**Background**

A firm that rents measuring equipment to laboratories needs its own piezo nanopositioning stage. It moves a sample, fibre or mirror in two horizontal directions under a microscope or interferometer. A unit changes hands every few weeks. It gets knocked, overloaded, pulled by its cables and posted in winter, and then has to go straight out again.

**Goals**

- Travel of 25 µm on each axis in closed loop, at up to 6 mm/s, carrying 1 kg.
- Tilt and yaw below 10 µrad over the travel.
- Bear 100 N at the load face, along either axis in both directions and downward, and knocks of 160 N along an axis.
- A failed drive can be replaced without scrapping the stage.
- 200 stages a year at a works cost below €1,400 each.

**Constraints**

- At most 30 mm high, 120 × 120 mm over everything that projects (cable plugs excepted), and 600 g.
- Base: four M6 bolts on an 80 mm square. Load: four M3 screws on an 18 mm square.
- The existing controller supplies −30 to 150 V at up to 135 mA per axis. Its position input reads a capacitance of 0.4 to 0.8 pF or a strain-gauge bridge.
- Its cables end in size 00 push-pull plugs: per axis one two-pole drive plug, with return by the screen, and up to two coaxial ones. A drive plug must not fit a sensor socket. A 40 N tug on a cable must not reach the electronics.
- Dry laboratory air, within 4 K of the temperature at which the controller last found its zero. Transport down to −10 °C.
- No live part within reach of a finger, and a terminal for an earth lead.

The maker is an instrument builder. In house or at nearby suppliers it has casting, moulding, sheet metal, machining, wire erosion, grinding, heat treatment, plating and electronics assembly, besides the usual catalogues.

The designer's answer:

**What 25 µm and 100 N ask for**

At this scale friction and play count for more than strength. Rolling slides would stick and creep, so the platform hangs on bending leaves. A piezo stack can push but not pull, so something must press it back harder than any load pulls. The load face is well above any drive that fits under it, so the leaves must also resist tipping.

**Two axes in one layer**

One axis could ride on the other. That adds a second flexure layer, 9.6 mm here, and would make this 25 mm stage 34.6 mm high, over the limit. It would also make one axis carry the other's drive. I put both in one plane instead. Four links surround a core. Each hangs in the frame on four outer leaves and holds the core by two inner ones. Both stacks stand in the frame, on lines 9 mm above the table. The two undriven links are forks like the driven ones, so that the platform doesn't yaw.

**How long a stack**

A lever would allow a short stack, but costs stiffness with the square of its ratio, so the stack pushes directly. I choose 5 × 5 × 28 mm: 43.5 µm free (41 at least), 39 N/µm. Pads, glue and screw give at about 60 N/µm, which leaves 24 N/µm in series. Against 4 N/µm of leaves, 43.5 × 24/28 = 37 µm reaches the link. The give of links and frame takes about a seventh, so I count on 32 µm at the platform: 9 back at −30 V and 23 on at 150 V.

By the same sum an 18 mm stack gives 21 µm. A 24 mm one gives 28, but 25 with 4 K either way takes 29.8. A 7 × 7 mm section is too hungry: 6 mm/s takes about 95 mA with this stack's 2.8 µF, and would take about 180 mA with 5.5 µF.

**Leaves that guide and preload**

The leaves are 0.8 mm thick, 12 long and 9.6 high, and twelve bend for each axis. Root fillets shorten the free length to about 10.2 mm, so the stiffness is 12 × 12EI/L³ = 4 N/µm. A screw behind the stack moves the core 60 µm, and the leaves press back with 240 N. At −30 V about 204 N remain.

At full stroke a leaf is bent 83 µm: 3Etδ/L² = 137 MPa, plus 14 MPa of direct thrust in the inner leaves. Of this only about ±29 MPa alternates. Leaves of 0.5 mm would need 246 µm of bending for the same preload, and reach about 278 MPa.

The body is 7075-T6 for its strength. A solid block of its size weighs 0.65 kg in aluminium and 1.8 kg in steel. With about half cut away, only aluminium of these two meets the mass limit.

**Milling what is usually wire-cut**

Wire erosion would cut the leaves well, but adds an operation on another machine. The cost aim decides for milling: the last cutter of the last set-up takes every leaf from below, through openings at least 2.7 mm wide with corners of at least 1.3 mm radius. The platform is therefore a separate piece, so that the roughing above the leaves is open.

Stiffness goes with the cube of thickness. Each flank is held to ±0.02 mm, which lets the preload range from about 205 to 280 N.

**Pushing a ceramic squarely**

Each stack end is bonded into a nest in a hardened 420 steel pad. The pads lie in a cradle open from below, so nothing is held while the screw is started. The M6 × 0.5 preload screw has a crown of 50 mm radius, and its contact spot stays near the axis. A brass nut locks it, and a black acetal plug covers both.

An M3 set screw faces each undriven link, 0.05 mm away after preload. It gauges the preload, and catches a forward knock while half of the sensor's 0.1 mm gap is still open.

**Reading the platform, not the stack**

Strain gauges on the stack would miss what leaves and frame give, so I use a capacitive probe opposite each stack. A 2.8 mm electrode faces a 6 mm target on the platform. The gap runs from 106 to 81 µm, which is ε·A/gap = 0.51 to 0.67 pF, inside the controller's input.

The probe is turned brass with a bought alumina tube, potted and faced as one. The cost aim decides this over a bought head. An M3 × 0.35 nut feeds it by 1 µm a degree, and a saddle clamps it.

**Cables that get pulled**

Each axis has three sockets at 15 mm pitch: one keyed two-pole and two coaxial. A keeper bar clamps their noses into the frame. The junction board hangs on the sockets and has no screws of its own. Stack leads run in a ring channel under the frame, and sensor coaxes in trays under the top cover, apart from the drive voltage.

**Processes for 200 a year**

No tool pays at this number. Body, platform, saddles, keepers and pads are milled; preload screws, lock nuts, plugs, targets and probe pieces are turned; both covers are laser-cut from 1.5 mm sheet; the junction boards are etched FR4. Stacks, ceramics, connectors, dowels, standard screws and gap nuts are bought.

**Assembly and replacing a stack**

1. Set the stop screws 0.11 mm off their links.
2. Lay in the stacks with their pads from below, preload until a 0.05 mm feeler is just pinched, and lock.
3. Screw the platform on from below, with its targets.
4. Lay in the probes, set their gaps and clamp them.
5. Fit boards and keepers, plug in the leads, then fit covers, plugs and earth screw.

To replace a stack, take off the bottom cover and push the plug out with two hexagon keys beside the stack. Then free and unplug the stack's leads (for the X stack, also free the Y leads, which cross below it), slacken nut and screw, break the epoxy film under the front pad and lift the stack out.

**Check against the brief**

- *Travel 25 µm:* to be tested; 32 µm estimated. A steady 100 N shifts the platform by about 9 µm and costs 5 or 6 µm of the range.
- *6 mm/s:* the current isn't shown. The stack's nominal 2.8 µF takes 95 of 135 mA, which would allow 4.0 µF, but capacitance can rise by half or more at full drive. The supplier must guarantee at most 4.0 µF there, or the stack must be thinner. Settling with 1 kg is to be tested: at 100 N/9 µm = 11 N/µm the resonance is near 0.5 kHz.
- *Tilt and yaw:* to be tested; about 3 µrad estimated.
- *100 N along an axis:* met. It takes 100 × 24/28 = 86 N off the stack, and the thinnest leaves leave about 173 N at −30 V. Its 1.6 N m of tipping adds about 13 MPa to the leaves' 151, where 7075-T6 yields near 500. The platform's four screws clamp with about 800 N each.
- *100 N down:* met; 12.5 N on each inner leaf adds 6 MPa to the same 151.
- *160 N knock:* to be tested. It takes 137 N off the stack. A preload of 50 µm would leave 3.4 × (50 − 9) = 139 N with the thinnest leaves, and so no margin. The 60 µm leave 3.4 × (60 − 9) = 173 N with these leaves and bring the nominal ones to about 152 MPa.
- *Size:* met; 105 × 105 mm over sockets and earth screw, 25 mm high.
- *Mass:* estimated at 500 g, to be weighed.
- *Bolt and screw patterns:* met, 80 and 18 mm.
- *Controller and plugs:* met; a drive plug's key finds no groove in a sensor socket. The two coaxial plugs of an axis can be swapped, so a dot is drilled over each probe socket, and a dot of paint marks its plug.
- *40 N tug:* to be tested. Two of the keeper's four screws sit beyond the outer noses. With 175 N on every screw each of these would get 175 × (7.5 + 21.5)/15 = 338 N, or about 100 N of grip at 0.15 friction on both sides. Of the 700 N that would leave about 23 N for the middle nose, or 7 N of grip. So the inner two screws are tightened to 300 N (0.12 N m) and the outer two, which also hold the bottom cover, to only 100 N (0.04 N m), each time the cover is fitted. Each outer nose then gets (300 × 7.5 + 100 × 21.5)/15 = 293 N, and the middle one 800 − 2 × 293 = 214 N, or 64 N of grip. A pull must prove it: inner screws a fifth too slack and outer ones a fifth too tight would use up the margin.
- *4 K:* to be tested. At 0.6 µm/K the reserves of 3 and 4 µm cover 5 K colder and 6 K warmer, but not together with a weak stack. As 4 K either way needs 25 + 2 × 2.4 = 29.8 µm, the order refuses stacks below 41 µm free (32 × 41/43.5 = 30.2 µm), which may raise their price. The thickest leaves, at 4.6 N/µm, leave only 30.2 × 28/28.6 = 29.6 µm, though, so the limit must rise to 42 µm or the flanks' band be narrowed. This limit hangs on the estimated 32 µm, and must be set again from the measured travel.
- *−10 °C:* not shown for the plugs. Their grip shrinks by 0.03 of 0.09 mm, but acetal also creeps under it. Plugs aged in their bores must be pulled cold, and need a bigger barb if they come loose. The bonded joints are to be tested.
- *Live parts:* met; the platform's gap is 0.75 mm and a drive socket's bore 5 mm, too narrow for a 12 mm test finger. The gap is open, so dust and spills can enter; the firm must be asked whether it needs a skirt, which isn't in the model yet.
- *Earth terminal:* met, by an M2.5 screw and lug.
- *Replaceable drive:* to be tested, because of the epoxy film.
- *Cost:* not costed; quotes for 200 a year must be set against the €1,400 before release. Milled leaves and the home-made probe serve it.

One more trade-off: the frame's give couples the axes by about 1% of the stroke. Calibration has to take that out.

design.py (build123d, millimetres) builds the pieces and their assembly, and ends with product, the parts list, where each made piece names the folder of its shop programs. Its other words: bodies: what moves as one, the first standing still; joins: how the copies of a body hold; joints: a tree, each at 0 in the pose drawn; loops: pins that close a linkage; cables: drawn only; order: each copy with the way it comes from, and how far; show: about six seconds of the product at work; along: threaded on before the wire is fixed; flexes: a piece that bends as the hinge; carries: the load of its use; yearly: how many are made in a year; spec: the ratings, loads, sizes and flows of such a product; drives: what moves each axis; tools: tool points with their payload; tolerances: datums, sizes and fits that matter, by piece. Part 1 of 2:

FILE: design.py
"""Two-axis piezo nanopositioning stage, 25 x 25 micrometres, with a parallel flexure and capacitive feedback."""
import math

from build123d import *


# ---- Outside
SIDE, HEIGHT = 100, 23
HALF = SIDE / 2
RIM = 5                                   # wall under the covers' edges
LAND, LAND_R = 25, 2                      # corner lands and feet: length along an edge, radius
COVER_T, SEAM = 1.5, 0.3                  # the seam is as wide as a laser-cut edge needs
DECK = HEIGHT - COVER_T                   # seat of the top cover
RECESS = 2                                # seat of the bottom cover, above the feet
UNDERSIDE = RECESS - COVER_T
EDGE = 0.2                                # broken edges
LEAD_IN = 0.3                             # chamfer where two pieces are slid together
BOLT_SQUARE, BOLT_D, BOLT_HEAD_D = 80, 6.6, 11     # mates with four ISO 4762 M6
BOLT_HEAD_DEPTH = 7
PLATFORM, LOAD_FACE, WINDOW = 24, 25, 25.5
LOAD_SQUARE = 18                          # mates with four M3 screws of the load
AXIS_Z = 9                                # height of both lines of force
PLUG_D = 13
SCREW_LINE, SCREW_OFF = HALF - RIM / 2, 17
REAR_SCREWS_X = (-19, -9)

# ---- Threads: (diameter, pitch); tapped holes: (thread, depth of thread, depth drilled)
M2, M2_5, M3, M3_FINE, M6_FINE = (2, 0.4), (2.5, 0.45), (3, 0.5), (3, 0.35), (6, 0.5)
DRILL_POINT = 118
M2_CLEAR, M2_SINK, M2_BORE, M2_5_CLEAR = 2.4, 4.4, 4.3, 2.9
COVER_TAP, KEEPER_TAP, SADDLE_TAP = (M2, 4.4, 5.6), (M2, 5.2, 6.4), (M2, 4.6, 5.8)
CORE_TAP, EARTH_TAP = (M2_5, 5.4, 6.6), (M2_5, 6.4, 7.6)
LOAD_TAP = (M3, 5.8, 7)

# ---- Flexure: four links alike, each on four outer leaves, each holding the core by two inner leaves
# The stage is drawn at 0 V; -30 V draws it back by 9 um, and 150 V drives it on by 23. The 7 um beyond the range are the servo's:
# they cover the weakest stack accepted, 41 um free, in a room 4 K colder or warmer than when the controller last found its zero.
TRAVEL, BELOW_REST = 0.025, 0.006
RANGE = [-BELOW_REST, TRAVEL - BELOW_REST]
LEAF_T, SLOT, ROOT_R = 0.8, 2.7, 1.3
LEAF_L, LEAF_H = 12, 9.6                  # 12 leaves bend for an axis: 4 N/um; 152 MPa at preload and full stroke of both
FLANK_BAND = 0.02                         # either way on each flank of a leaf: the leaves are the spring that preloads the stacks
FLEX_LOW, FLEX_TOP = AXIS_Z - LEAF_H / 2, AXIS_Z + LEAF_H / 2
CORE, CORE_FACE = 9, 8                    # half width of the core over its leaves, and of a link; and between the leaves
LINK_L = 5
LINK_IN, LEAF_AT = CORE + LEAF_L, CORE + LEAF_L / 2
LINK_OUT = LINK_IN + LINK_L
FRAME_IN = LINK_OUT + SLOT
BETWEEN_LEAVES = CORE - LEAF_T
FORK, FORK_TIP = BETWEEN_LEAVES - SLOT, CORE_FACE + SLOT   # the idle links are forks like the driven ones, so that the platform doesn't yaw
FORK_WEB = 2
SEAT = FORK_TIP + FORK_WEB
CAVITY, CAVITY_CORNER, CAVITY_R = 30, 23.5, 8
POCKET_R = 2.2
DRIVE_SIDES, SENSOR_SIDES = (180, 270), (0, 90)       # X first, then Y; what lies on a side is given as (outward, along the side)

# ---- Drive, from the link's seat outward
STACK_W, STACK_L, END_PLATE = 5, 28, 0.5  # ordered to length: 43.5 um free, 41 at least, and 39 N/um; against the leaves 32 um at the platform
STRIP_W, STRIP_T, STRIP_FROM_END, LEAD_FROM_END = 1.5, 0.3, 1.5, 2.5
PAD_SQUARE, PAD_T, PAD_RIM, PAD_CORNER = 7, 1.4, 0.4, 0.4
NEST_W, NEST_RELIEF, NEST_LEAD = STACK_W + 0.05, 1.6, 0.15   # the nest in a pad centres and clocks the stack's end plate
PRELOAD_L, CROWN_R = 5.2, 50              # screwed in until the core has moved 60 um: the leaves press back with 240 N
KEY_AF, KEY_DEPTH, KEY_PILOT = 2.5, 2, 2.3            # takes an ISO 2936 hexagon key of 2.5
NUT_AF, NUT_T, NUT_BEVEL = 8, 2, math.tan(math.radians(30))   # takes a box spanner of 8
PLUG_L, PLUG_FACE, PLUG_HOLLOW, PLUG_PLAY = 3.3, 1, 11.9, 0.05
BARB_PRESS, BARB_LEAD, BARB_LAND, BARB_BACK = 0.09, 0.12, 0.6, 0.2   # goes in with about 50 N, comes out with 30 N, and stays tight in the cold
EJECT_D, EJECT_OFF = 2, 5.4               # two hexagon keys of 1.5 push the plug out squarely through these holes, from beside the stack
STACK_AT = SEAT + PAD_T
STACK_END = STACK_AT + STACK_L
PRELOAD_AT = STACK_END + PAD_T
NUT_AT = HALF - PLUG_L
# The stack is laid in from below. Its pads lie in a cradle, whose roof ties link and frame together across the stack.
CRADLE_W, CRADLE_END, CRADLE_R = PAD_SQUARE + 0.1, PRELOAD_AT + 0.3, 1.6
CRADLE_TOP = AXIS_Z + CRADLE_W / 2
STACK_ROOM_W, STACK_ROOM_TOP = 15, AXIS_Z + 1.4       # for a gripper, the leads and the keys
# A stop screw faces the seat of each idle link. It is set 0.11 off it before the preload, which is right when a feeler of 0.05 is
# just pinched there. A knock or a turn too many meets it with the leaves at 200 MPa and half of the sensor's gap still open.
STOP_GAP = 0.05                           # as preloaded; the leaves are drawn straight

# ---- Platform on the core: a piece of its own, so that a cutter reaches the leaves' roots
PLATFORM_H = LOAD_FACE - FLEX_TOP
FOOT, FOOT_H = 15, 0.5
CORE_SQUARE, CORE_HEAD_D, CORE_HEAD_DEPTH = 9, 5, 2.1
DOWEL_D, DOWEL_L, DOWEL_X, DOWEL_DRILL = 2.5, 6, 5.5, 2.3
DOWEL_TIGHT, DOWEL_FREE, DOWEL_ROOM = DOWEL_D - 0.02, DOWEL_D + 0.03, DOWEL_L / 2 + 0.5   # tight in the platform: no press loads the leaves

# ---- Capacitive sensors, from the platform's side outward
SENSOR_Z, SENSOR_GAP, GLUE = 17.5, 0.1, 0.05
BUSH_D, BUSH_L, BUSH_FLANGE, BUSH_BORE, BUSH_HOLE_DEPTH = 3, 2.5, 0.5, 2, 3
TARGET_D, TARGET_T, TARGET_STEM = 6, 1, 2.5
GUARD_D, GUARD_L, GUARD_BORE, GUARD_BORE_L = 5, 26, 2.5, 14.3
SHANK_D, SHANK_L, SHANK_BORE, SHANK_THREAD = M3_FINE[0], 10.5, 1.5, 4.6
TUBE_D, TUBE_BORE, TUBE_L = 3, 2, 5
ELECTRODE_D, ELECTRODE_T, ELECTRODE_STEM = 2.8, 1.5, 6   # 0.51 to 0.67 pF over the travel
PROBE_STOCK = 0.3                         # on electrode and guard: they are potted in epoxy, then faced in one cut, lapped and gilded as one
GLUED_HOLE = 3.1                          # takes a bush or a tube
SADDLE_W, SADDLE_L, SADDLE_H, SADDLE_R, SADDLE_SCREW, SADDLE_HEAD_DEPTH = 6, 14, 3.6, 1, 4, 1.7
CLAMP_GAP = 0.2                           # left open under saddles and above keepers, so that their screws squeeze probes and sockets
# The probe is laid in 0.7 back from its target. A nut on its tail, captive in a cross slot, feeds it by 1 um a degree until it reads
# its capacitance. The saddle is then tightened, and the nut run up against the slot's inner face.
GAP_NUT_AF, GAP_NUT_T = 5.5, 2.4          # ISO 4032 M3 x 0.35
NUT_SLOT_W, NUT_SLOT_L, NUT_SLOT_R, NUT_SLOT_DEPTH = 2.6, 11, 1.25, 3.7
TARGET_AT = PLATFORM / 2 + BUSH_FLANGE
PROBE_AT = TARGET_AT + TARGET_T + SENSOR_GAP
SADDLE_AT, SADDLE_Z = CAVITY + SADDLE_W / 2, SENSOR_Z + CLAMP_GAP
GAP_NUT_AT, GROOVE_END = CAVITY + SADDLE_W + 0.2, PROBE_AT + GUARD_L + 1.5

# ---- Connections, on each sensor's side: a board that hangs on three sockets, in a bay of the underside
# Probe and target each have their own coax and coaxial plugs. The stacks' leads stay under the frame, the sensors' above it.
SOCKET_W, NOSE_D, NOSE_L, SOCKET_BORE = 7, 6.8, 10.5, 5   # LEMO EPL.00.250 and EPG.00.302: mate with size 00 push-pull plugs
SHELL_LEGS, LEGS_FROM_BACK, LEG_D, LEG_HOLE = 5.08, 3.46, 0.7, 0.85   # LEMO's drilling pattern, about the middle of the shell's legs
POLE_PITCH, POLE_D, POLE_HOLE = 1.2, 0.5, 0.65        # the drive socket's two poles, one behind the other
SOCKET_KEY, INSERT_D, CONTACT_PITCH = 0.8, 3.4, 1.6
SOCKET_AT, SOCKET_Z, SOCKET_PITCH = 41, 8, 15         # the pitch leaves 8.6 between two plugs' sleeves
PROBE_SOCKET, TARGET_SOCKET, DRIVE_SOCKET = SOCKETS = (-SOCKET_PITCH, 0, SOCKET_PITCH)
MARK_D, MARK_DEPTH, MARK_Z = 1.5, 0.5, 14             # a dot over each probe socket, whose plug also fits the target's
BAY_FRONT, BAY_REAR, BAY_SLANT, BAY_TOP = 36, HALF - RIM, 23.7, 15
BOARD_T, BOARD_PLAY, BOARD_END, LEG_STUB = 1.6, 0.3, 28, 1   # legs are clipped to the stub
BOARD_Z = SOCKET_Z + SOCKET_W / 2
BOARD_TOP = BOARD_Z + BOARD_T
JACK_W, JACK_BASE, JACK_H, JACK_BORE, JACK_DEPTH, JACK_LEGS, JACK_HOLE = 3.5, 1.5, 3.8, 2.4, 2.7, 2.54, 0.84   # MMCX, Molex 73415-1471
ELBOW_H, FERRULE_D, FERRULE_L, FERRULE_UP = 4, 2.2, 5, 2.3   # its right-angle plug
SNAP_D, SNAP_AT, SNAP_W, SNAP_PLAY, SNAP_WALL, SNAP_SLIT = 2.7, 1.9, 0.4, 0.04, 0.25, 0.4
PROBE_JACK, TARGET_JACK, WELL_D = -21.3, 8.5, BOLT_D
HEADER_L, HEADER_W, HEADER_H, HEADER_PITCH, HEADER_OFF, HEADER_PIN, HEADER_HOLE = 6, 3.65, 6, 2, 0.325, 0.5, 0.8   # Molex Micro-Latch 53253
HEADER_WALL, HEADER_FLOOR, PLUG_COLLAR, FRICTION_LOCK = 0.45, 1.2, 1, 0.04
HEADER_AT, HEADER_ALONG = 39, 23.3        # its shroud's middle; the row of pins lies HEADER_OFF further in
FINGER_FROM, FINGER_TO, FINGER_TOP = 16, 32, 8        # room round the stack's plug
TRAY_END = 18                             # the probe and both coaxial plugs stand free in a tray under the top cover
NOTCH_HALF, KEEPER_PLAY, KEEPER_END_SCREW = 24, 0.2, 21.5
KEEPER_L, KEEPER_W, KEEPER_H = 2 * (NOTCH_HALF - KEEPER_PLAY), RIM, SOCKET_Z - CLAMP_GAP - RECESS
CHANNEL_W, CHANNEL_AT, CHANNEL_TURN, CHANNEL_R = 4, 34.5, 28, 4   # a ring under the frame, for the stacks' leads
COAX_WAY_AT, COAX_WAY_L, COAX_WAY_Z = 42.6, 12, SENSOR_Z - 0.8
EARTH_X, EARTH_Z, WASHER_T, WASHER_D, WASHER_BORE = 31, 11, 0.5, 6, 2.7
BARREL_D, BARREL_FROM, BARREL_L, LUG_NECK = 3, 5, 5, 2
WIRE_D, COAX_D, LANE, BEND = 0.6, 1.13, 1, 3.3        # BEND: the radius of a bend, in diameters

# ---- Screws: M2 tightened to 0.12 N m, over probes to 0.07, at the keepers' ends to 0.04, and M2.5 to 0.4; the stop screws and those under the covers
# take a low-outgassing threadlocker
SUNK_HEAD_D, SUNK_HEAD_H = 3.8, 1.2       # ISO 7046 M2
COVER_SCREW_L, LONG_SCREW_L, SADDLE_SCREW_L, KEEPER_SCREW_L, CORE_SCREW_L, EARTH_SCREW_L, STOP_SCREW_L = 5, 12, 6, 10, 12, 8, 20


# ---- Outlines, anticlockwise, as corners (x, y, radius)
def box(x0, y0, x1, y1, r):
    return [(x0, y0, r), (x1, y0, r), (x1, y1, r), (x0, y1, r)]


def turned(points, angle):
    c, s = round(math.cos(math.radians(angle))), round(math.sin(math.radians(angle)))
    return [(x * c - y * s, x * s + y * c, *rest) for x, y, *rest in points]


def on_sides(points, sides):
    return [p for angle in sides for p in turned(points, angle)]


def fourfold(points):
    return on_sides(points, (0, 90, 180, 270))


def square(side):
    return fourfold([(side / 2, side / 2)])


def ring(off):
    """A lane that lies off the middle of the leads' channel."""
    at, turn = CHANNEL_AT + off, CHANNEL_TURN + off * math.tan(math.radians(22.5))
    return fourfold([(at, turn, CHANNEL_R + off), (turn, at, CHANNEL_R + off)])


def bay_outline(play, end):
    """The bay's rear wall slants past the corner foot."""
    front, rear, start, slant = BAY_FRONT + play, BAY_REAR - play, play - (HALF - LAND), BAY_REAR + BAY_SLANT - play * math.sqrt(2)
    return [(x, y, POCKET_R - play) for x, y in ((front, start), (rear, start), (rear, slant - rear), (slant - end, end), (front, end))]


def land_edge(gap):
    """The way round one corner land, a gap away from it."""
    near, far = HALF - LAND - gap, HALF - RIM - gap * math.tan(math.radians(22.5))
    return [(HALF, near, 0), (far, near, LAND_R + gap), (near, far, LAND_R + gap), (near, HALF, 0)]


LAND_WAY = [(HALF, HALF - LAND + EDGE, 0), (HALF - EDGE, HALF - LAND, 0), *land_edge(0)[1:-1],
            (HALF - LAND, HALF - EDGE, 0), (HALF - LAND + EDGE, HALF, 0)]   # a land's or foot's inner wall, broken where it meets the sides
RECESS_OUTLINE, COVER_OUTLINE = fourfold(LAND_WAY), fourfold(land_edge(SEAM))
CAVITY_OUTLINE = fourfold([(CAVITY, CAVITY_CORNER, CAVITY_R), (CAVITY_CORNER, CAVITY, CAVITY_R)])
CORNER_WINDOW = box(CORE, CORE, LINK_IN, LINK_IN, ROOT_R)
LEAF_WINDOWS = [box(LINK_IN + LEAF_T, y, LINK_OUT - LEAF_T, y + LEAF_L, ROOT_R) for y in (CORE, -LINK_IN)]
LEAF_FLANKS = [(x, side * LEAF_AT) for side in (-1, 1) for x in (BETWEEN_LEAVES, CORE, LINK_IN, LINK_IN + LEAF_T, LINK_OUT - LEAF_T)]
LEAF_FLANKS += [(LINK_OUT, LEAF_AT)]      # the two outermost leaves share the link's back
LINK_SLOT = box(LINK_OUT, -LINK_IN, FRAME_IN, LINK_IN, ROOT_R)
FORK_SLOT = [(CORE_FACE, -BETWEEN_LEAVES, ROOT_R + SLOT), (LINK_IN, -BETWEEN_LEAVES, ROOT_R), (LINK_IN, -FORK, ROOT_R), (FORK_TIP, -FORK, ROOT_R),
             (FORK_TIP, FORK, ROOT_R), (LINK_IN, FORK, ROOT_R), (LINK_IN, BETWEEN_LEAVES, ROOT_R), (CORE_FACE, BETWEEN_LEAVES, ROOT_R + SLOT)]
LINK_CRADLE = box(SEAT, -CRADLE_W / 2, FRAME_IN, CRADLE_W / 2, ROOT_R)
FRAME_CRADLE = box(LINK_IN, -CRADLE_W / 2, CRADLE_END, CRADLE_W / 2, CRADLE_R)
STACK_ROOM = box(LINK_OUT, -STACK_ROOM_W / 2, CRADLE_END, STACK_ROOM_W / 2, CRADLE_R)
TRAY = box(LINK_OUT, LAND - HALF, BAY_REAR, TRAY_END, POCKET_R)
NUT_SLOT = box(GAP_NUT_AT, -NUT_SLOT_L / 2, GAP_NUT_AT + NUT_SLOT_W, NUT_SLOT_L / 2, NUT_SLOT_R)
COAX_WAY = [(COAX_WAY_AT, 0), (COAX_WAY_AT, -COAX_WAY_L)]
BAY_OUTLINE = bay_outline(0, BOARD_END + 1)
FINGER_ROOM = [(x, y, POCKET_R) for x, y in ((CHANNEL_AT - CHANNEL_W / 2, FINGER_FROM), (BAY_REAR, FINGER_FROM), (BAY_REAR, BAY_SLANT),
                                             (BAY_REAR + BAY_SLANT - FINGER_TO, FINGER_TO), (CHANNEL_AT - CHANNEL_W / 2, FINGER_TO))]
NOTCH = box(BAY_REAR - RIM / 2, -NOTCH_HALF, HALF + RIM / 2, NOTCH_HALF, 0)
BOARD_OUTLINE = [(x - SOCKET_AT, y, r) for x, y, r in bay_outline(BOARD_PLAY, BOARD_END)]
SADDLE_OUTLINE = box(-SADDLE_W / 2, -SADDLE_L / 2, SADDLE_W / 2, SADDLE_L / 2, SADDLE_R)
PAD_OUTLINE = fourfold([(PAD_SQUARE / 2, PAD_SQUARE / 2 - PAD_CORNER, 0), (PAD_SQUARE / 2 - PAD_CORNER, PAD_SQUARE / 2, 0)])

# ---- Hole patterns
SIDE_SCREWS = [(SCREW_LINE, -SCREW_OFF), (SCREW_LINE, SCREW_OFF)]
TOP_SCREWS = on_sides(SIDE_SCREWS, (0, *DRIVE_SIDES)) + [(x, SCREW_LINE) for x in REAR_SCREWS_X]
UNDER_SCREWS = on_sides(SIDE_SCREWS, DRIVE_SIDES)
KEEPER_HOLES, KEEPER_END_HOLES = [[(0, -y), (0, y)] for y in (SOCKET_PITCH / 2, KEEPER_END_SCREW)]   # the outer two hold the bottom cover too
KEEPER_SCREWS, LONG_SCREWS = [on_sides([(SCREW_LINE, y) for _, y in holes], SENSOR_SIDES) for holes in (KEEPER_HOLES, KEEPER_END_HOLES)]
BOTTOM_SCREWS = UNDER_SCREWS + LONG_SCREWS
SADDLE_SCREWS = on_sides([(SADDLE_AT, -SADDLE_SCREW), (SADDLE_AT, SADDLE_SCREW)], SENSOR_SIDES)
WELLS = on_sides([(SOCKET_AT, PROBE_JACK), (SOCKET_AT, TARGET_JACK)], SENSOR_SIDES)
DOWELS = [(-DOWEL_X, 0), (DOWEL_X, 0)]
HEADER_PINS = [(HEADER_AT - HEADER_OFF, HEADER_ALONG + side * HEADER_PITCH / 2) for side in (-1, 1)]   # plus, return
NEST_CORNERS = square(NEST_W - NEST_RELIEF / 2 - NEST_LEAD)   # centres of the reliefs that clear the end plate's corners


def row(count, pitch):
    return [((k - (count - 1) / 2) * pitch, 0) for k in range(count)]


def point_length(d):
    return d / 2 / math.tan(math.radians(DRILL_POINT / 2))


# ---- Sketches and hole shapes
def face(corners):
    with BuildSketch() as sketch:
        Polygon(*[c[:2] for c in corners], align=None)
        for x, y, r in corners:
            if r:
                fillet(sketch.vertices().sort_by_distance((x, y, 0))[0], r)
    return sketch.sketch


def section(*points):
    """Half of a round piece's section, as (radius, z)."""
    with BuildSketch(Plane.XZ) as sketch:
        Polygon(*points, align=None)
    return sketch.sketch


def hole(*steps, mouth=0.0, point=False):
    """A hole from z = 0 downward, in steps (diameter, depth), with a chamfered mouth and a drill's point."""
    points, z = [(0, 0), (steps[0][0] / 2 + mouth, 0)], mouth
    for d, depth in steps:
        points += [(d / 2, -z), (d / 2, -depth)]
        z = depth
    points.append((0, -z - point * point_length(steps[-1][0])))
    with BuildPart() as shape:
        revolve(section(*dict.fromkeys(points)), Axis.Z)
    return shape.part


def tapped(thread, depth, drilled):
    return hole((thread[0], depth), (thread[0] - thread[1], drilled), point=True)


def countersunk(depth):
    """For an ISO 7046 M2 screw."""
    return hole((M2_CLEAR, depth), mouth=(M2_SINK - M2_CLEAR) / 2)


def from_above(points, z):
    return [Location((x, y, z)) for x, y in points]


def from_below(points, z):
    return [Location((x, y, z), (180, 0, 0)) for x, y in points]


def outward(sides, radius, z=AXIS_Z, along=(0,)):
    """Places on the stage's sides, with their own z pointing away from the middle and their own y up."""
    return [Rot(0, 0, angle) * Plane((radius, y, z), x_dir=(0, 1, 0), z_dir=(1, 0, 0)).location for angle in sides for y in along]


def upright(radius, z, along=(0,)):
    """Places on the sensors' sides, with their own x pointing away from the middle."""
    return [Rot(0, 0, angle) * Pos(radius, y, z) for angle in SENSOR_SIDES for y in along]


def on_rear(x, z, off=0.0):
    return Location((x, HALF + off, z), (-90, 0, 0))


# ---- Made pieces
def make_body():
    """Frame, links, leaves and core, in one piece."""
    with BuildPart() as body:
        extrude(face(box(-HALF, -HALF, HALF, HALF, 0)), HEIGHT)
        chamfer(body.edges().filter_by(Axis.Z), EDGE)
        # Seats of the covers, between the corner lands and feet
        extrude(Pos(0, 0, DECK) * face(RECESS_OUTLINE), COVER_T, mode=Mode.SUBTRACT)
        extrude(face(RECESS_OUTLINE), RECESS, mode=Mode.SUBTRACT)
        # Feet and lands have their edges broken all round
        levels = body.edges().group_by(Axis.Z)
        chamfer(levels[0] + levels[-1], EDGE)
        # Room above and below the flexure
        extrude(Pos(0, 0, FLEX_TOP) * face(CAVITY_OUTLINE), HEIGHT, mode=Mode.SUBTRACT)
        extrude(face(CAVITY_OUTLINE), FLEX_LOW, mode=Mode.SUBTRACT)
        # Windows and slots, which leave the leaves standing
        with BuildSketch():
            with PolarLocations(0, 4):
                add([face(corners) for corners in (CORNER_WINDOW, *LEAF_WINDOWS, LINK_SLOT, FORK_SLOT)])
        extrude(amount=HEIGHT, mode=Mode.SUBTRACT)
        # From below: the cradles, the leads' channel, and the bays with their notches for the keepers
        with BuildSketch():
            with PolarLocations(0, 4):
                add(face(LINK_CRADLE))
        extrude(amount=CRADLE_TOP, mode=Mode.SUBTRACT)
        for angle in DRIVE_SIDES:
            for outline, top in ((FRAME_CRADLE, CRADLE_TOP), (STACK_ROOM, STACK_ROOM_TOP)):
                extrude(face(turned(outline, angle)), top, mode=Mode.SUBTRACT)
        with BuildSketch():
            add(face(ring(CHANNEL_W / 2)))
            add(face(ring(-CHANNEL_W / 2)), mode=Mode.SUBTRACT)
        extrude(amount=FLEX_LOW, mode=Mode.SUBTRACT)
        for angle in SENSOR_SIDES:
            for outline, top in ((BAY_OUTLINE, BAY_TOP), (FINGER_ROOM, FINGER_TOP), (NOTCH, SOCKET_Z)):
                extrude(face(turned(outline, angle)), top, mode=Mode.SUBTRACT)
        # From above: the trays, with the slot of the gap nut, the way of the coax and the probe's groove
        for angle in SENSOR_SIDES:
            for outline, floor in ((TRAY, SENSOR_Z), (NUT_SLOT, SENSOR_Z - NUT_SLOT_DEPTH)):
                extrude(Pos(0, 0, floor) * face(turned(outline, angle)), HEIGHT, mode=Mode.SUBTRACT)
            start, end = turned(COAX_WAY, angle)
            with BuildSketch(Plane.XY.offset(COAX_WAY_Z)):
                SlotCenterPoint((Vector(start) + Vector(end)) / 2, end, CHANNEL_W)
            extrude(amount=HEIGHT, mode=Mode.SUBTRACT)
        with Locations(*outward(SENSOR_SIDES, GROOVE_END, SENSOR_Z)):
            Cylinder(SHANK_D / 2, GROOVE_END - FRAME_IN, align=(Align.CENTER, Align.CENTER, Align.MAX), mode=Mode.SUBTRACT)
            Sphere(SHANK_D / 2, mode=Mode.SUBTRACT)
        holes = [
            (outward(SENSOR_SIDES, HALF, SOCKET_Z, SOCKETS), hole((NOSE_D, RIM))),
            (outward(SENSOR_SIDES, HALF, MARK_Z, [PROBE_SOCKET]), hole((MARK_D, MARK_DEPTH))),
            (outward(SENSOR_SIDES, BAY_FRONT, SOCKET_Z), hole((M3[0], BAY_FRONT - FRAME_IN))),
            ([on_rear(EARTH_X, EARTH_Z)], tapped(*EARTH_TAP)),
            (outward(DRIVE_SIDES, HALF), hole((PLUG_D, PLUG_L), (M6_FINE[0], HALF - CRADLE_END + 1), mouth=LEAD_IN)),
            (outward(DRIVE_SIDES, NUT_AT, along=(-EJECT_OFF, EJECT_OFF)), hole((EJECT_D, NUT_AT - CRADLE_END + 1))),
            (from_above(square(BOLT_SQUARE), HEIGHT), hole((BOLT_HEAD_D, BOLT_HEAD_DEPTH), (BOLT_D, HEIGHT), mouth=EDGE)),
            (from_above(TOP_SCREWS, DECK), tapped(*COVER_TAP)),
            (from_above(SADDLE_SCREWS, SENSOR_Z), tapped(*SADDLE_TAP)),
            (from_above(WELLS, SENSOR_Z), hole((WELL_D, SENSOR_Z - BAY_TOP))),
            (from_above(DOWELS, FLEX_TOP), hole((DOWEL_FREE, DOWEL_ROOM), (DOWEL_DRILL, DOWEL_ROOM + 1), mouth=LEAD_IN, point=True)),
            (from_below(UNDER_SCREWS, RECESS), tapped(*COVER_TAP)),
            (from_below(KEEPER_SCREWS + LONG_SCREWS, SOCKET_Z), tapped(*KEEPER_TAP)),
            (from_below(square(CORE_SQUARE), FLEX_LOW), hole((CORE_HEAD_D, CORE_HEAD_DEPTH), (M2_5_CLEAR, LEAF_H))),
        ]
        for places, shape in holes:
            with Locations(*places):
                add(shape, mode=Mode.SUBTRACT)
    return body.part


def make_platform():
    with BuildPart() as platform:
        with BuildSketch(Plane.XY.offset(FOOT_H)):
            Rectangle(PLATFORM, PLATFORM)
        extrude(amount=PLATFORM_H - FOOT_H)
        chamfer(platform.edges().group_by(Axis.Z)[-1], EDGE)
        # The foot bears on the core only, clear of the leaves
        with BuildSketch():
            Rectangle(FOOT, FOOT)
        extrude(amount=FOOT_H)
        holes = [
            (from_above(square(LOAD_SQUARE), PLATFORM_H), tapped(*LOAD_TAP)),
            (from_below(square(CORE_SQUARE), 0), tapped(*CORE_TAP)),
            (from_below(DOWELS, 0), hole((DOWEL_TIGHT, DOWEL_L / 2), (DOWEL_DRILL, DOWEL_L / 2 + 1), mouth=LEAD_IN, point=True)),
            (outward(SENSOR_SIDES, PLATFORM / 2, SENSOR_Z - FLEX_TOP), hole((GLUED_HOLE, BUSH_HOLE_DEPTH), mouth=LEAD_IN, point=True)),
        ]
        for places, shape in holes:
            with Locations(*places):
                add(shape, mode=Mode.SUBTRACT)
    return platform.part


def make_top_cover():
    with BuildPart() as cover:
        with BuildSketch():
            add(face(COVER_OUTLINE))
            Rectangle(WINDOW, WINDOW, mode=Mode.SUBTRACT)
        extrude(amount=COVER_T)
        with Locations(*from_above(TOP_SCREWS, COVER_T)):
            add(countersunk(COVER_T), mode=Mode.SUBTRACT)
    return cover.part


def make_bottom_cover():
    with BuildPart() as cover:
        extrude(face(COVER_OUTLINE), COVER_T)
        with Locations(*from_below(BOTTOM_SCREWS, 0)):
            add(countersunk(COVER_T), mode=Mode.SUBTRACT)
    return cover.part


def make_plug():
    """A cup over the lock nut. A barb round its thin skirt grips the bore, and the rim stops on the bore's floor."""
    r, barb, inside, room = (PLUG_D - PLUG_PLAY) / 2, (PLUG_D + BARB_PRESS) / 2, PLUG_HOLLOW / 2, PLUG_L - PLUG_FACE
    with BuildPart() as plug:
        revolve(section((inside, 0), (barb - BARB_LEAD, 0), (barb, LEAD_IN), (barb, LEAD_IN + BARB_LAND), (r, LEAD_IN + BARB_LAND + BARB_BACK),
                        (r, PLUG_L), (0, PLUG_L), (0, room), (inside, room)), Axis.Z)
    return plug.part


def make_pad():
    """One is bonded to each end of a stack, which it takes in a nest. Two bevels on its flat back clear the cradle's corners."""
    with BuildPart() as pad:
        with BuildSketch():
            Rectangle(PAD_SQUARE, PAD_SQUARE)
        extrude(amount=PAD_T + PAD_RIM)
        chamfer(pad.edges().filter_by(Axis.Y).group_by(Axis.Z)[0], ROOT_R)
        # Cut corners lead it into the cradle
        extrude(face(PAD_OUTLINE), PAD_T + PAD_RIM, mode=Mode.INTERSECT)
        with BuildSketch(Plane.XY.offset(PAD_T)):
            Rectangle(NEST_W, NEST_W)
        extrude(amount=PAD_RIM, mode=Mode.SUBTRACT)
        chamfer(pad.faces().sort_by(Axis.Z)[-1].inner_wires()[0].edges(), NEST_LEAD)
        with BuildSketch(Plane.XY.offset(PAD_T)):
            with Locations(*NEST_CORNERS):
                Circle(NEST_RELIEF / 2)
        extrude(amount=PAD_RIM, mode=Mode.SUBTRACT)
    return pad.part


CROWN_EDGE = M6_FINE[0] / 2 - LEAD_IN
CROWN_SAG = CROWN_R - math.sqrt(CROWN_R ** 2 - CROWN_EDGE ** 2)


def make_preload_screw():
    """Its crown touches the flat pad on the screw's own axis, in a spot 0.9 across at 790 MPa at most. So it neither bends the
    stack nor twists it: even dry, only 40 N mm go through."""
    r = M6_FINE[0] / 2
    with BuildPart() as screw:
        with BuildSketch(Plane.XZ):
            with BuildLine():
                RadiusArc((0, 0), (CROWN_EDGE, CROWN_SAG), -CROWN_R)
                Polyline((CROWN_EDGE, CROWN_SAG), (r, CROWN_SAG + LEAD_IN), (r, PRELOAD_L - LEAD_IN), (CROWN_EDGE, PRELOAD_L), (0, PRELOAD_L), (0, 0))
            make_face()
        revolve(axis=Axis.Z)
        with Locations((0, 0, PRELOAD_L)):
            add(hole((KEY_AF, KEY_PILOT), point=True), mode=Mode.SUBTRACT)
        with BuildSketch(Plane.XY.offset(PRELOAD_L)):
            RegularPolygon(KEY_AF / 2, 6, major_radius=False)
        extrude(amount=-KEY_DEPTH, mode=Mode.SUBTRACT)
    return screw.part


def make_lock_nut():
    """Jams the preload screw: a box spanner turns it, while a hexagon key through the spanner holds the screw."""
    r, corner = NUT_AF / 2, NUT_AF / math.sqrt(3)
    with BuildPart() as nut:
        with BuildSketch():
            RegularPolygon(r, 6, major_radius=False)
        extrude(amount=NUT_T)
        revolve(section((r, NUT_T), (corner + 1, NUT_T), (corner + 1, NUT_T - (corner + 1 - r) * NUT_BEVEL)), Axis.Z, mode=Mode.SUBTRACT)
        Hole(M6_FINE[0] / 2)
    return nut.part


def make_probe_guard():
    """Screens the electrode. The saddle grips its shank, whose tail is threaded for the gap nut and lets the coax out."""
    with BuildPart() as guard:
        with BuildSketch():
            Circle(GUARD_D / 2)
        extrude(amount=GUARD_L - SHANK_L)
        chamfer(guard.edges().filter_by(GeomType.CIRCLE).sort_by(Axis.Z)[0], EDGE)
        with BuildSketch():
            Circle(SHANK_D / 2)
        extrude(amount=GUARD_L)
        chamfer(guard.edges().filter_by(GeomType.CIRCLE).sort_by(Axis.Z)[-1], LEAD_IN)
        with Locations(*from_below([(0, 0)], 0)):
            add(hole((GLUED_HOLE, ELECTRODE_T + TUBE_L), (GUARD_BORE, GUARD_BORE_L), point=True), mode=Mode.SUBTRACT)
        Hole(SHANK_BORE / 2)
    return guard.part


def stud_section(head_d, head_t, stem_d, stem_l):
    r, end = stem_d / 2, head_t + stem_l
    return section((0, 0), (head_d / 2, 0), (head_d / 2, head_t), (r, head_t), (r, end - LEAD_IN), (r - LEAD_IN, end), (0, end))


def make_probe_electrode():
    with BuildPart() as electrode:
        revolve(stud_section(ELECTRODE_D, ELECTRODE_T, TUBE_BORE - GLUE, ELECTRODE_STEM), Axis.Z)
    return electrode.part


def make_target():
    """Wider than the guard, to allow for the other axis's travel."""
    with BuildPart() as target:
        revolve(stud_section(TARGET_D, TARGET_T, BUSH_BORE - GLUE, TARGET_STEM), Axis.Z)
    return target.part


def make_probe_saddle():
    with BuildPart() as saddle:
        extrude(face(SADDLE_OUTLINE), SADDLE_H)
        with BuildSketch(Plane.YZ):
            with Locations((0, -CLAMP_GAP)):
                Circle(SHANK_D / 2)
        extrude(amount=SADDLE_W, both=True, mode=Mode.SUBTRACT)
        with Locations(*from_above([(0, -SADDLE_SCREW), (0, SADDLE_SCREW)], SADDLE_H)):
            add(hole((M2_BORE, SADDLE_HEAD_DEPTH), (M2_CLEAR, SADDLE_H)), mode=Mode.SUBTRACT)
    return saddle.part


def make_socket_keeper():
    with BuildPart() as keeper:
        with BuildSketch(Plane.YZ):
            Rectangle(KEEPER_L, KEEPER_H, align=(Align.CENTER, Align.MIN))
            with Locations(*[(y, KEEPER_H + CLAMP_GAP) for y in SOCKETS]):
                Circle(NOSE_D / 2, mode=Mode.SUBTRACT)
        extrude(amount=KEEPER_W / 2, both=True)
        with Locations(*from_below(KEEPER_HOLES, 0)):
            add(countersunk(KEEPER_H), mode=Mode.SUBTRACT)
        with Locations(*KEEPER_END_HOLES):
            Hole(M2_CLEAR / 2)
    return keeper.part


def make_junction_board():
    """It has no screws to strain it: its sockets carry it, and are soldered while they are clamped in a jig of the keeper's seats."""
    drilled = [
        (LEG_HOLE, [(x, y + along) for along in SOCKETS for x, y in square(SHELL_LEGS)] + [(0, PROBE_SOCKET), (0, TARGET_SOCKET)]),
        (POLE_HOLE, [(x, DRIVE_SOCKET) for x, _ in row(2, POLE_PITCH)]),
        (JACK_HOLE, [(x, y + along) for along in (PROBE_JACK, TARGET_JACK) for x, y in [(0, 0), *square(JACK_LEGS)]]),
        (HEADER_HOLE, [(x - SOCKET_AT, y) for x, y in HEADER_PINS]),
    ]
    with BuildPart() as board:
        with BuildSketch():
            add(face(BOARD_OUTLINE))
            for d, places in drilled:
                with Locations(*places):
                    Circle(d / 2, mode=Mode.SUBTRACT)
        extrude(amount=BOARD_T)
    return board.part


# ---- Bought pieces
def make_piezo_stack():
    """The ceramic with its rear end plate and its two side electrodes."""
    with BuildPart() as stack:
        with BuildSketch(Plane.XY.offset(END_PLATE)):
            Rectangle(STACK_W, STACK_W)
        extrude(amount=STACK_L - END_PLATE)
        with BuildSketch(Plane.XY.offset(STRIP_FROM_END)):
            Rectangle(STACK_W + 2 * STRIP_T, STRIP_W)
        extrude(amount=STACK_L - 2 * STRIP_FROM_END)
    return stack.part


def make_stack_tip():
    """The stack's moving end plate."""
    with BuildPart() as tip:
        with BuildSketch():
            Rectangle(STACK_W, STACK_W)
        extrude(amount=END_PLATE)
    return tip.part


def make_ring(outside, bore, length):
    """A washer, or a piece of ceramic tube."""
    with BuildPart() as ring:
        with BuildSketch():
            Circle(outside / 2)
            Circle(bore / 2, mode=Mode.SUBTRACT)
        extrude(amount=length)
    return ring.part


def make_target_bush():
    with BuildPart() as bush:
        revolve(section((BUSH_BORE / 2, -BUSH_L), (BUSH_D / 2, -BUSH_L), (BUSH_D / 2, 0), (TARGET_D / 2, 0),
                        (TARGET_D / 2, BUSH_FLANGE), (BUSH_BORE / 2, BUSH_FLANGE)), Axis.Z)
    return bush.part


def make_dowel():
    with BuildPart() as dowel:
        with BuildSketch():
            Circle(DOWEL_D / 2)
        extrude(amount=DOWEL_L)
        chamfer(dowel.edges().filter_by(GeomType.CIRCLE), EDGE)
    return dowel.part


def shank(d, length):
    return [(0, -length), (0.38 * d, -length), (d / 2, 0.12 * d - length)]


def cross_recess(d, top):
    with BuildPart() as recess:
        with BuildSketch(Plane.XY.offset(top)):
            Rectangle(d, d / 4)
            Rectangle(d / 4, d)
        extrude(amount=-0.4 * d)
        with Locations((0, 0, top)):
            Cone(d / 6, d / 2, 0.4 * d, align=(Align.CENTER, Align.CENTER, Align.MAX), mode=Mode.INTERSECT)
    return recess.part


def make_countersunk_screw(length):
    d = M2[0]
    with BuildPart() as screw:
        revolve(section(*shank(d, length), (d / 2, -SUNK_HEAD_H), (SUNK_HEAD_D / 2, (SUNK_HEAD_D - M2_SINK) / 2), (SUNK_HEAD_D / 2, 0), (0, 0)), Axis.Z)
        add(cross_recess(d, 0), mode=Mode.SUBTRACT)
    return screw.part


def make_pan_screw(d, length, head_h):
    with BuildPart() as screw:
        revolve(section(*shank(d, length), (d / 2, 0), (d, 0), (d, 0.45 * head_h), (0.6 * d, head_h), (0, head_h)), Axis.Z)
        add(cross_recess(d, head_h), mode=Mode.SUBTRACT)
    return screw.part


def make_cap_screw(d, length, head_d, key):
    with BuildPart() as screw:
        revolve(section(*shank(d, length), (d / 2, 0), (head_d / 2, 0), (head_d / 2, d - EDGE), (head_d / 2 - EDGE, d), (0, d)), Axis.Z)
        with BuildSketch(Plane.XY.offset(d)):
            RegularPolygon(key / 2, 6, major_radius=False)
        extrude(amount=-0.55 * d, mode=Mode.SUBTRACT)
    return screw.part


def make_set_screw(d, length, key):
    with BuildPart() as screw:
        revolve(section(*shank(d, length), (d / 2, 0), (0, 0)), Axis.Z)
        with BuildSketch():
            RegularPolygon(key / 2, 6, major_radius=False)
        extrude(amount=-2 * d / 3, mode=Mode.SUBTRACT)
    return screw.part


def make_gap_nut():
    with BuildPart() as nut:
        with BuildSketch():
            RegularPolygon(GAP_NUT_AF / 2, 6, major_radius=False)
            Circle(M3_FINE[0] / 2, mode=Mode.SUBTRACT)
        extrude(amount=GAP_NUT_T)
    return nut.part


def make_socket(poles):
    """An elbow socket that hangs under the board, with its nose along x: the origin lies amid the shell's legs. One pole: coaxial."""
    mouth = Plane((SOCKET_W - LEGS_FROM_BACK + NOSE_L, 0, -SOCKET_W / 2), x_dir=(0, 1, 0), z_dir=(1, 0, 0))
    with BuildPart() as socket:
        with Locations((-LEGS_FROM_BACK, 0, 0)):
            Box(SOCKET_W, SOCKET_W, SOCKET_W, align=(Align.MIN, Align.CENTER, Align.MAX))
        with BuildSketch(mouth):
            Circle(NOSE_D / 2)
        extrude(amount=-NOSE_L)
        with BuildSketch(mouth):
            Circle(SOCKET_BORE / 2)
            if poles > 1:
                with Locations((0, -SOCKET_BORE / 2)):
                    Rectangle(SOCKET_KEY, SOCKET_KEY)
        extrude(amount=-SOCKET_W, mode=Mode.SUBTRACT)
        with BuildSketch(mouth.offset(-SOCKET_W)):
            Circle(INSERT_D / 2)
            with Locations(*row(poles, CONTACT_PITCH)):
                Circle(POLE_D / 2, mode=Mode.SUBTRACT)
        extrude(amount=SOCKET_W / 2)
        with BuildSketch():
            with Locations(*square(SHELL_LEGS)):
                Circle(LEG_D / 2)
            with Locations(*row(poles, POLE_PITCH)):
                Circle((POLE_D if poles > 1 else LEG_D) / 2)
        extrude(amount=BOARD_T + LEG_STUB)
    return socket.part


def header_plan(wall):
    """The shroud, or with its wall taken off the plug, whose rib keys it."""
    with BuildSketch() as plan:
        Rectangle(HEADER_W - 2 * wall, HEADER_L - 2 * wall)
        Rectangle(HEADER_W / 2, HEADER_PITCH / 2, align=(Align.MIN, Align.CENTER))
    return plan.sketch


def make_drive_header():
    with BuildPart() as header:
        extrude(header_plan(0), HEADER_H)
        extrude(Pos(0, 0, HEADER_FLOOR) * header_plan(HEADER_WALL), HEADER_H, mode=Mode.SUBTRACT)
        with BuildSketch():
            with Locations(*[(x - HEADER_AT, y - HEADER_ALONG) for x, y in HEADER_PINS]):
                Circle(HEADER_PIN / 2)
        extrude(amount=-BOARD_T - LEG_STUB)
    return header.part


def make_drive_lead_plug():
    with BuildPart() as plug:
        extrude(Pos(0, 0, HEADER_FLOOR) * header_plan(HEADER_WALL - FRICTION_LOCK / 2), HEADER_H - HEADER_FLOOR)
        extrude(Pos(0, 0, HEADER_H) * header_plan(0), PLUG_COLLAR)
    return plug.part


def make_sensor_header():
    """An upright coaxial jack."""
    with BuildPart() as jack:
        with BuildSketch():
            Rectangle(JACK_W, JACK_W)
        extrude(amount=JACK_BASE)
        with BuildSketch():
            Circle(JACK_W / 2 - EDGE / 2)
        extrude(amount=JACK_H)
        with Locations((0, 0, JACK_H)):
            add(hole((JACK_BORE, SNAP_AT), (SNAP_D + SNAP_PLAY, JACK_DEPTH), mouth=EDGE), mode=Mode.SUBTRACT)
        with BuildSketch():
            with Locations((0, 0), *square(JACK_LEGS)):
                Circle(LEG_D / 2)
        extrude(amount=-BOARD_T - LEG_STUB)
    return jack.part


def make_sensor_lead_plug():
    """Its coax leaves along x, through the crimped ferrule."""
    with BuildPart() as plug:
        with BuildSketch():
            Rectangle(JACK_W, JACK_W)
        extrude(amount=ELBOW_H)
        r, tip = (JACK_BORE - SNAP_PLAY) / 2, EDGE - JACK_DEPTH
        revolve(section((r - SNAP_WALL, 0), (r - SNAP_WALL, tip), (r, tip), (SNAP_D / 2, -SNAP_AT - SNAP_W / 2), (r, -SNAP_AT + SNAP_PLAY), (r, 0)), Axis.Z)
        with BuildSketch():
            Rectangle(JACK_W, SNAP_SLIT)
            Rectangle(SNAP_SLIT, JACK_W)
        extrude(amount=tip, mode=Mode.SUBTRACT)
        with BuildSketch(Plane.YZ.offset(JACK_W / 2)):
            with Locations((0, FERRULE_UP)):
                Circle(FERRULE_D / 2)
        extrude(amount=FERRULE_L)
    return plug.part


def make_earth_lug():
    with BuildPart() as lug:
        with BuildSketch():
            Circle(WASHER_D / 2)
            Rectangle(BARREL_FROM + BARREL_L, LUG_NECK, align=(Align.MIN, Align.CENTER))
            Circle(WASHER_BORE / 2, mode=Mode.SUBTRACT)
        extrude(amount=WASHER_T)
        with BuildSketch(Plane.YZ.offset(BARREL_FROM)):
            with Locations((0, (BARREL_D + WASHER_T) / 2)):
                Circle(BARREL_D / 2)
                Circle(BARREL_D / 2 - WASHER_T, mode=Mode.SUBTRACT)
        extrude(amount=BARREL_L)
    return lug.part

if __name__ == "__main__":
    stack, tip, pad, preload_screw, lock_nut, plug = make_piezo_stack(), make_stack_tip(), make_pad(), make_preload_screw(), make_lock_nut(), make_plug()
    bush, target, guard, electrode, saddle = make_target_bush(), make_target(), make_probe_guard(), make_probe_electrode(), make_probe_saddle()
    insulator, washer, dowel, gap_nut = make_ring(TUBE_D, TUBE_BORE, TUBE_L), make_ring(WASHER_D, WASHER_BORE, WASHER_T), make_dowel(), make_gap_nut()
    cover_screw, long_screw, keeper_screw = map(make_countersunk_screw, (COVER_SCREW_L, LONG_SCREW_L, KEEPER_SCREW_L))
    core_screw, saddle_screw = make_cap_screw(M2_5[0], CORE_SCREW_L, head_d=4.5, key=2), make_pan_screw(M2[0], SADDLE_SCREW_L, head_h=1.6)
    stop_screw, board, keeper = make_set_screw(M3[0], STOP_SCREW_L, key=1.5), make_junction_board(), make_socket_keeper()
    drive_socket, drive_header, drive_plug = make_socket(2), make_drive_header(), make_drive_lead_plug()
    sensor_socket, sensor_header, sensor_plug = make_socket(1), make_sensor_header(), make_sensor_lead_plug()
    flip = Rot(180, 0, 0)
    assembly = Compound(children=[
        Location((0, 0, 0)) * make_body(),  # Body-1
        Location((0, 0, FLEX_TOP)) * make_platform(),  # Platform-1
        *[place * dowel for place in from_above(DOWELS, FLEX_TOP - DOWEL_L / 2)],  # Dowel
        *[place * core_screw for place in from_below(square(CORE_SQUARE), FLEX_LOW + CORE_HEAD_DEPTH)],  # Platform screw
        *[place * pad for place in outward(DRIVE_SIDES, SEAT)],  # Push pad
        *[place * tip for place in outward(DRIVE_SIDES, STACK_AT)],  # Stack tip
        *[place * stack for place in outward(DRIVE_SIDES, STACK_AT)],  # Piezo stack
        *[place * flip * pad for place in outward(DRIVE_SIDES, PRELOAD_AT)],  # Preload pad
        *[place * preload_screw for place in outward(DRIVE_SIDES, PRELOAD_AT)],  # Preload screw
        *[place * lock_nut for place in outward(DRIVE_SIDES, NUT_AT)],  # Lock nut
        *[place * plug for place in outward(DRIVE_SIDES, NUT_AT)],  # Plug
        *[place * stop_screw for place in outward(SENSOR_SIDES, SEAT + STOP_GAP + STOP_SCREW_L, SOCKET_Z)],  # Stop screw
        *[place * bush for place in outward(SENSOR_SIDES, PLATFORM / 2, SENSOR_Z)],  # Target bush
        *[place * flip * target for place in outward(SENSOR_SIDES, TARGET_AT + TARGET_T, SENSOR_Z)],  # Target
        *[place * guard for place in outward(SENSOR_SIDES, PROBE_AT, SENSOR_Z)],  # Probe guard
        *[place * insulator for place in outward(SENSOR_SIDES, PROBE_AT + ELECTRODE_T, SENSOR_Z)],  # Probe insulator
        *[place * electrode for place in outward(SENSOR_SIDES, PROBE_AT, SENSOR_Z)],  # Probe electrode
        *[place * gap_nut for place in outward(SENSOR_SIDES, GAP_NUT_AT, SENSOR_Z)],  # Gap nut
        *[place * saddle for place in upright(SADDLE_AT, SADDLE_Z)],  # Probe saddle
        *[place * saddle_screw for place in from_above(SADDLE_SCREWS, SADDLE_Z + SADDLE_H - SADDLE_HEAD_DEPTH)],  # Saddle screw
        *[place * board for place in upright(SOCKET_AT, BOARD_Z)],  # Junction board
        *[place * drive_socket for place in upright(SOCKET_AT, BOARD_Z, [DRIVE_SOCKET])],  # Drive socket
        *[place * sensor_socket for place in upright(SOCKET_AT, BOARD_Z, [PROBE_SOCKET, TARGET_SOCKET])],  # Sensor socket
        *[place * flip * drive_header for place in upright(HEADER_AT, BOARD_Z, [HEADER_ALONG])],  # Drive header
        *[place * sensor_header for place in upright(SOCKET_AT, BOARD_TOP, [PROBE_JACK, TARGET_JACK])],  # Sensor header
        *[place * flip * drive_plug for place in upright(HEADER_AT, BOARD_Z, [HEADER_ALONG])],  # Drive lead plug
        *[place * Rot(0, 0, turn) * sensor_plug for place, turn in zip(upright(SOCKET_AT, BOARD_TOP + JACK_H, [PROBE_JACK, TARGET_JACK]), (90, 180) * 2)],  # Sensor lead plug
        *[place * keeper for place in upright(SCREW_LINE, RECESS)],  # Socket keeper
        *[place * keeper_screw for place in from_below(KEEPER_SCREWS, RECESS)],  # Keeper screw
        Location((0, 0, UNDERSIDE)) * make_bottom_cover(),  # Bottom cover-1
        Location((0, 0, DECK)) * make_top_cover(),  # Top cover-1
        *[place * cover_screw for place in from_above(TOP_SCREWS, HEIGHT) + from_below(UNDER_SCREWS, UNDERSIDE)],  # Cover screw
        *[place * long_screw for place in from_below(LONG_SCREWS, UNDERSIDE)],  # Long cover screw
        *[on_rear(EARTH_X, EARTH_Z, k * WASHER_T) * washer for k in (0, 4)],  # Spring washer
        *[on_rear(EARTH_X, EARTH_Z, k * WASHER_T) * washer for k in (1, 3)],  # Flat washer
        on_rear(EARTH_X, EARTH_Z, 2 * WASHER_T) * make_earth_lug(),  # Earth lug-1
        on_rear(EARTH_X, EARTH_Z, 5 * WASHER_T) * make_pan_screw(M2_5[0], EARTH_SCREW_L, head_h=2.1),  # Earth screw-1
    ])


def copies(name, *numbers):
    return [f"{name}-{n}" for n in numbers]


def put(names, way, travel=30):
    return {"put": names, "from": way, "travel": travel}


def made(folder, material, finish, **more):
    return {"folder": folder, "material": material, "finish": finish, **more}


def thread(male, size, z0, z1):
    return {"male": male, "d": size[0], "pitch": size[1], "from": [0, 0, z0], "to": [0, 0, z1]}


def sunk_screw(length):
    return {"bought": f"ISO 7046 countersunk cross-recess screw M2x{length}, A2", "material": "stainless steel 304", "finish": "stainless steel",
            "threads": [thread(True, M2, -SUNK_HEAD_H, -length)]}


UP, DOWN, REAR = [0, 0, 1], [0, 0, -1], [0, 1, 0]
AXES = ((1, [1, 0, 0], [-1, 0, 0]), (2, [0, 1, 0], [0, -1, 0]))   # copy number, sensor side, drive side
STACK = "multilayer piezo stack actuator 5 x 5 x 28, -30 to 150 V, 43.5 um free and at least 41, 1600 N, 2.8 uF, with alumina end plates and leads"


def pair(name, n):
    """The two copies that belong to one axis."""
    return copies(name, 2 * n - 1, 2 * n)


def drive_steps(n, out):
    return [{"group": f"stack {n}", "steps": [{"put": [f"Piezo stack-{n}", f"Stack tip-{n}"]},
                                              put([f"Push pad-{n}"], [-v for v in out]), put([f"Preload pad-{n}"], out)]},
            {"put": [f"@stack {n}"], "path": [[0.15 * v for v in out], [0, 0, -30]]},
            put([f"Preload screw-{n}"], out), put([f"Lock nut-{n}"], out)]


def probe_steps(n, out):
    front = [-v for v in out]
    return [{"group": f"probe {n}", "steps": [{"put": [f"Probe guard-{n}"]}, put([f"Probe insulator-{n}"], front), put([f"Probe electrode-{n}"], front),
                                              put([f"Gap nut-{n}"], out)]},
            put([f"@probe {n}"], UP), put([f"Probe saddle-{n}"], UP), put(pair("Saddle screw", n), UP)]


def board_steps(n):
    return [{"group": f"board {n}", "steps": [{"put": [f"Junction board-{n}"]}, put(pair("Sensor header", n), UP),
                                              put([f"Drive header-{n}", f"Drive socket-{n}", *pair("Sensor socket", n)], DOWN)]},
            put([f"@board {n}"], DOWN), put([f"Socket keeper-{n}"], DOWN), put(pair("Keeper screw", n), DOWN),
            put([f"Drive lead plug-{n}"], DOWN), put(pair("Sensor lead plug", n), UP)]


def lead(d, finish, corners, start="frame"):
    """A wire along corners, bent round each of them."""
    points = [Vector(c) for c in corners]
    ways = [(b - a).normalized() for a, b in zip(points, points[1:])]
    through = [[start, points[0], ways[0]]]
    for point, a, b in zip(points[1:], ways, ways[1:]):
        reach = BEND * d * math.tan(math.radians(a.get_angle(b)) / 2)
        through += [["frame", point - a * reach, a], ["frame", point + b * reach, b]]
    return {"d": d, "finish": finish, "through": through + [["frame", points[-1], ways[-1]]]}


def stack_lead(axis, pole):
    """From a side electrode down into the ring, and clockwise half way round it to the header. X lies above Y, tacked with epoxy."""
    off, side = (pole - 0.5) * LANE, (1 - 2 * pole) * (STACK_W / 2 + STRIP_T + WIRE_D / 2)
    soldered, plug, pin = STACK_END - LEAD_FROM_END, BOARD_Z - HEADER_H - PLUG_COLLAR, HEADER_PINS[pole][1]
    low = RECESS + LANE / 2
    z, at = low + (1 - axis) * LANE, CHANNEL_AT + off
    start = [(soldered, side, AXIS_Z), (soldered, side, AXIS_Z - STACK_W / 2), (at, side, z)]
    *along, last = [(x, y, z) for x, y, _ in ring(off)[3::-1]]
    end = [(*last[:2], low), (at, pin, low), (HEADER_AT, pin, low), (HEADER_AT, pin, plug)]
    return lead(WIRE_D, ("red plastic", "black plastic")[pole], turned(start, DRIVE_SIDES[axis]) + turned(along + end, SENSOR_SIDES[axis]))


FERRULE_END, FERRULE_Z = JACK_W / 2 + FERRULE_L, BOARD_TOP + JACK_H + FERRULE_UP


def probe_lead(axis):
    """A coax from the electrode's stem, with its screen on the guard."""
    out = PROBE_AT + GUARD_L + BEND * COAX_D + EDGE
    way = [(PROBE_AT + ELECTRODE_T + ELECTRODE_STEM, 0, SENSOR_Z), (out, 0, SENSOR_Z), (out, -COAX_WAY_L / 2, SENSOR_Z),
           (SOCKET_AT, -COAX_WAY_L, FERRULE_Z), (SOCKET_AT, PROBE_JACK + FERRULE_END, FERRULE_Z)]
    return lead(COAX_D, "grey plastic", turned(way, SENSOR_SIDES[axis]))


def target_lead(axis):
    """A coax from a target's rim, where its screen stops short, and over the leaves in a slack bend."""
    x = TARGET_AT + TARGET_T / 2
    way = [(x, TARGET_D / 2, SENSOR_Z), (x, PLATFORM / 2, SENSOR_Z), (LINK_IN, PLATFORM / 2, FERRULE_Z), (CAVITY, TARGET_JACK, FERRULE_Z),
           (SOCKET_AT - FERRULE_END, TARGET_JACK, FERRULE_Z)]
    return lead(COAX_D, "yellow plastic", turned(way, SENSOR_SIDES[axis]), start="platform")


product = {
    "name": "Two-axis piezo nanopositioning stage",
    "yearly": 200,
    "pieces": {
        "Body": made("body", "aluminium 7075-T6", "#e2e4e4 anodised aluminium"),
        "Platform": made("platform", "aluminium 7075-T6", "#e2e4e4 anodised aluminium"),
        "Top cover": made("top_cover", "aluminium 5052-H32", "#c6c8c9 anodised aluminium"),
        "Bottom cover": made("bottom_cover", "aluminium 5052-H32", "#c6c8c9 anodised aluminium"),
        "Plug": made("plug", "acetal (POM)", "black plastic"),
        "Push pad": made("pad", "stainless steel 420", "stainless steel"),
        "Preload pad": made("pad", "stainless steel 420", "stainless steel"),
        "Preload screw": made("preload_screw", "stainless steel 420", "stainless steel", threads=[thread(True, M6_FINE, 0, PRELOAD_L)]),
        "Lock nut": made("lock_nut", "brass C360", "brass", threads=[thread(False, M6_FINE, 0, NUT_T)]),
        "Probe guard": made("probe_guard", "brass C360", "gold", threads=[thread(True, M3_FINE, GUARD_L - SHANK_THREAD, GUARD_L)]),
        "Probe electrode": made("probe_electrode", "brass C360", "gold"),
        "Target": made("target", "brass C360", "gold"),
        "Probe saddle": made("probe_saddle", "aluminium 7075-T6", "aluminium"),
        "Socket keeper": made("socket_keeper", "aluminium 6061-T6", "aluminium"),
        "Junction board": made("junction_board", "FR4", "green plastic"),
        "Piezo stack": {"bought": STACK, "material": "PZT ceramic", "finish": "#2f8f4e plastic", "grams": 5.6},
        "Stack tip": {"bought": STACK, "material": "alumina ceramic", "finish": "white plastic", "grams": 0.05},
        "Probe insulator": {"bought": "alumina tube 3 x 2 x 5", "material": "alumina ceramic", "finish": "white plastic", "grams": 0.08},
        "Target bush": {"bought": "alumina insulating shoulder bush for M2", "material": "alumina ceramic", "finish": "white plastic", "grams": 0.09},
        "Drive socket": {"bought": "LEMO EPG.00.302 elbow PCB socket, 2 poles, 330 V 5 A", "material": "brass", "finish": "chrome", "grams": 4},
        "Sensor socket": {"bought": "LEMO EPL.00.250 coaxial elbow PCB socket, 50 ohm", "material": "brass", "finish": "chrome", "grams": 4},
        "Drive header": {"bought": "Molex Micro-Latch 53253-0270 keyed header, 2 poles, 250 V 2 A", "material": "PA6", "finish": "#e6dcc0 plastic", "grams": 0.12},
        "Sensor header": {"bought": "Molex 73415-1471 MMCX coaxial PCB jack, 50 ohm", "material": "brass", "finish": "gold", "grams": 0.3},
        "Drive lead plug": {"bought": "Molex Micro-Latch 51065-0200 keyed crimp plug, 2 poles, 250 V 2 A", "material": "PA6", "finish": "white plastic", "grams": 0.1},
        "Sensor lead plug": {"bought": "MMCX right-angle crimp plug for 1.13 coax, 50 ohm", "material": "brass", "finish": "gold", "grams": 0.5},
        "Dowel": {"bought": "ISO2338 2.5x6"},
        "Platform screw": {"bought": f"ISO4762 M2.5x{CORE_SCREW_L}", "finish": "stainless steel"},
        "Saddle screw": {"bought": f"ISO7045 M2x{SADDLE_SCREW_L}", "finish": "stainless steel"},
        "Stop screw": {"bought": f"ISO4026 M3x{STOP_SCREW_L}", "finish": "stainless steel"},
        "Gap nut": {"bought": "ISO4032 M3x0.35", "finish": "stainless steel"},
        "Cover screw": sunk_screw(COVER_SCREW_L),
        "Long cover screw": sunk_screw(LONG_SCREW_L),
        "Keeper screw": sunk_screw(KEEPER_SCREW_L),
        "Earth screw": {"bought": f"ISO7045 M2.5x{EARTH_SCREW_L}", "finish": "stainless steel"},
        "Spring washer": {"bought": "DIN137 M2.5", "finish": "zinc steel"},
        "Flat washer": {"bought": "ISO7089 M2.5"},
        "Earth lug": {"bought": "ring terminal M2.5 for 1 mm2, tinned copper", "material": "copper", "finish": "tin", "grams": 0.4},
    },
    "bodies": {
        "frame": ["Body-1"],
        "x link": ["Push pad-1", "Stack tip-1"],
        "y link": ["Push pad-2", "Stack tip-2"],
        "platform": ["Platform-1", *copies("Dowel", 1, 2), *copies("Platform screw", 1, 2, 3, 4), *copies("Target bush", 1, 2), *copies("Target", 1, 2)],
    },
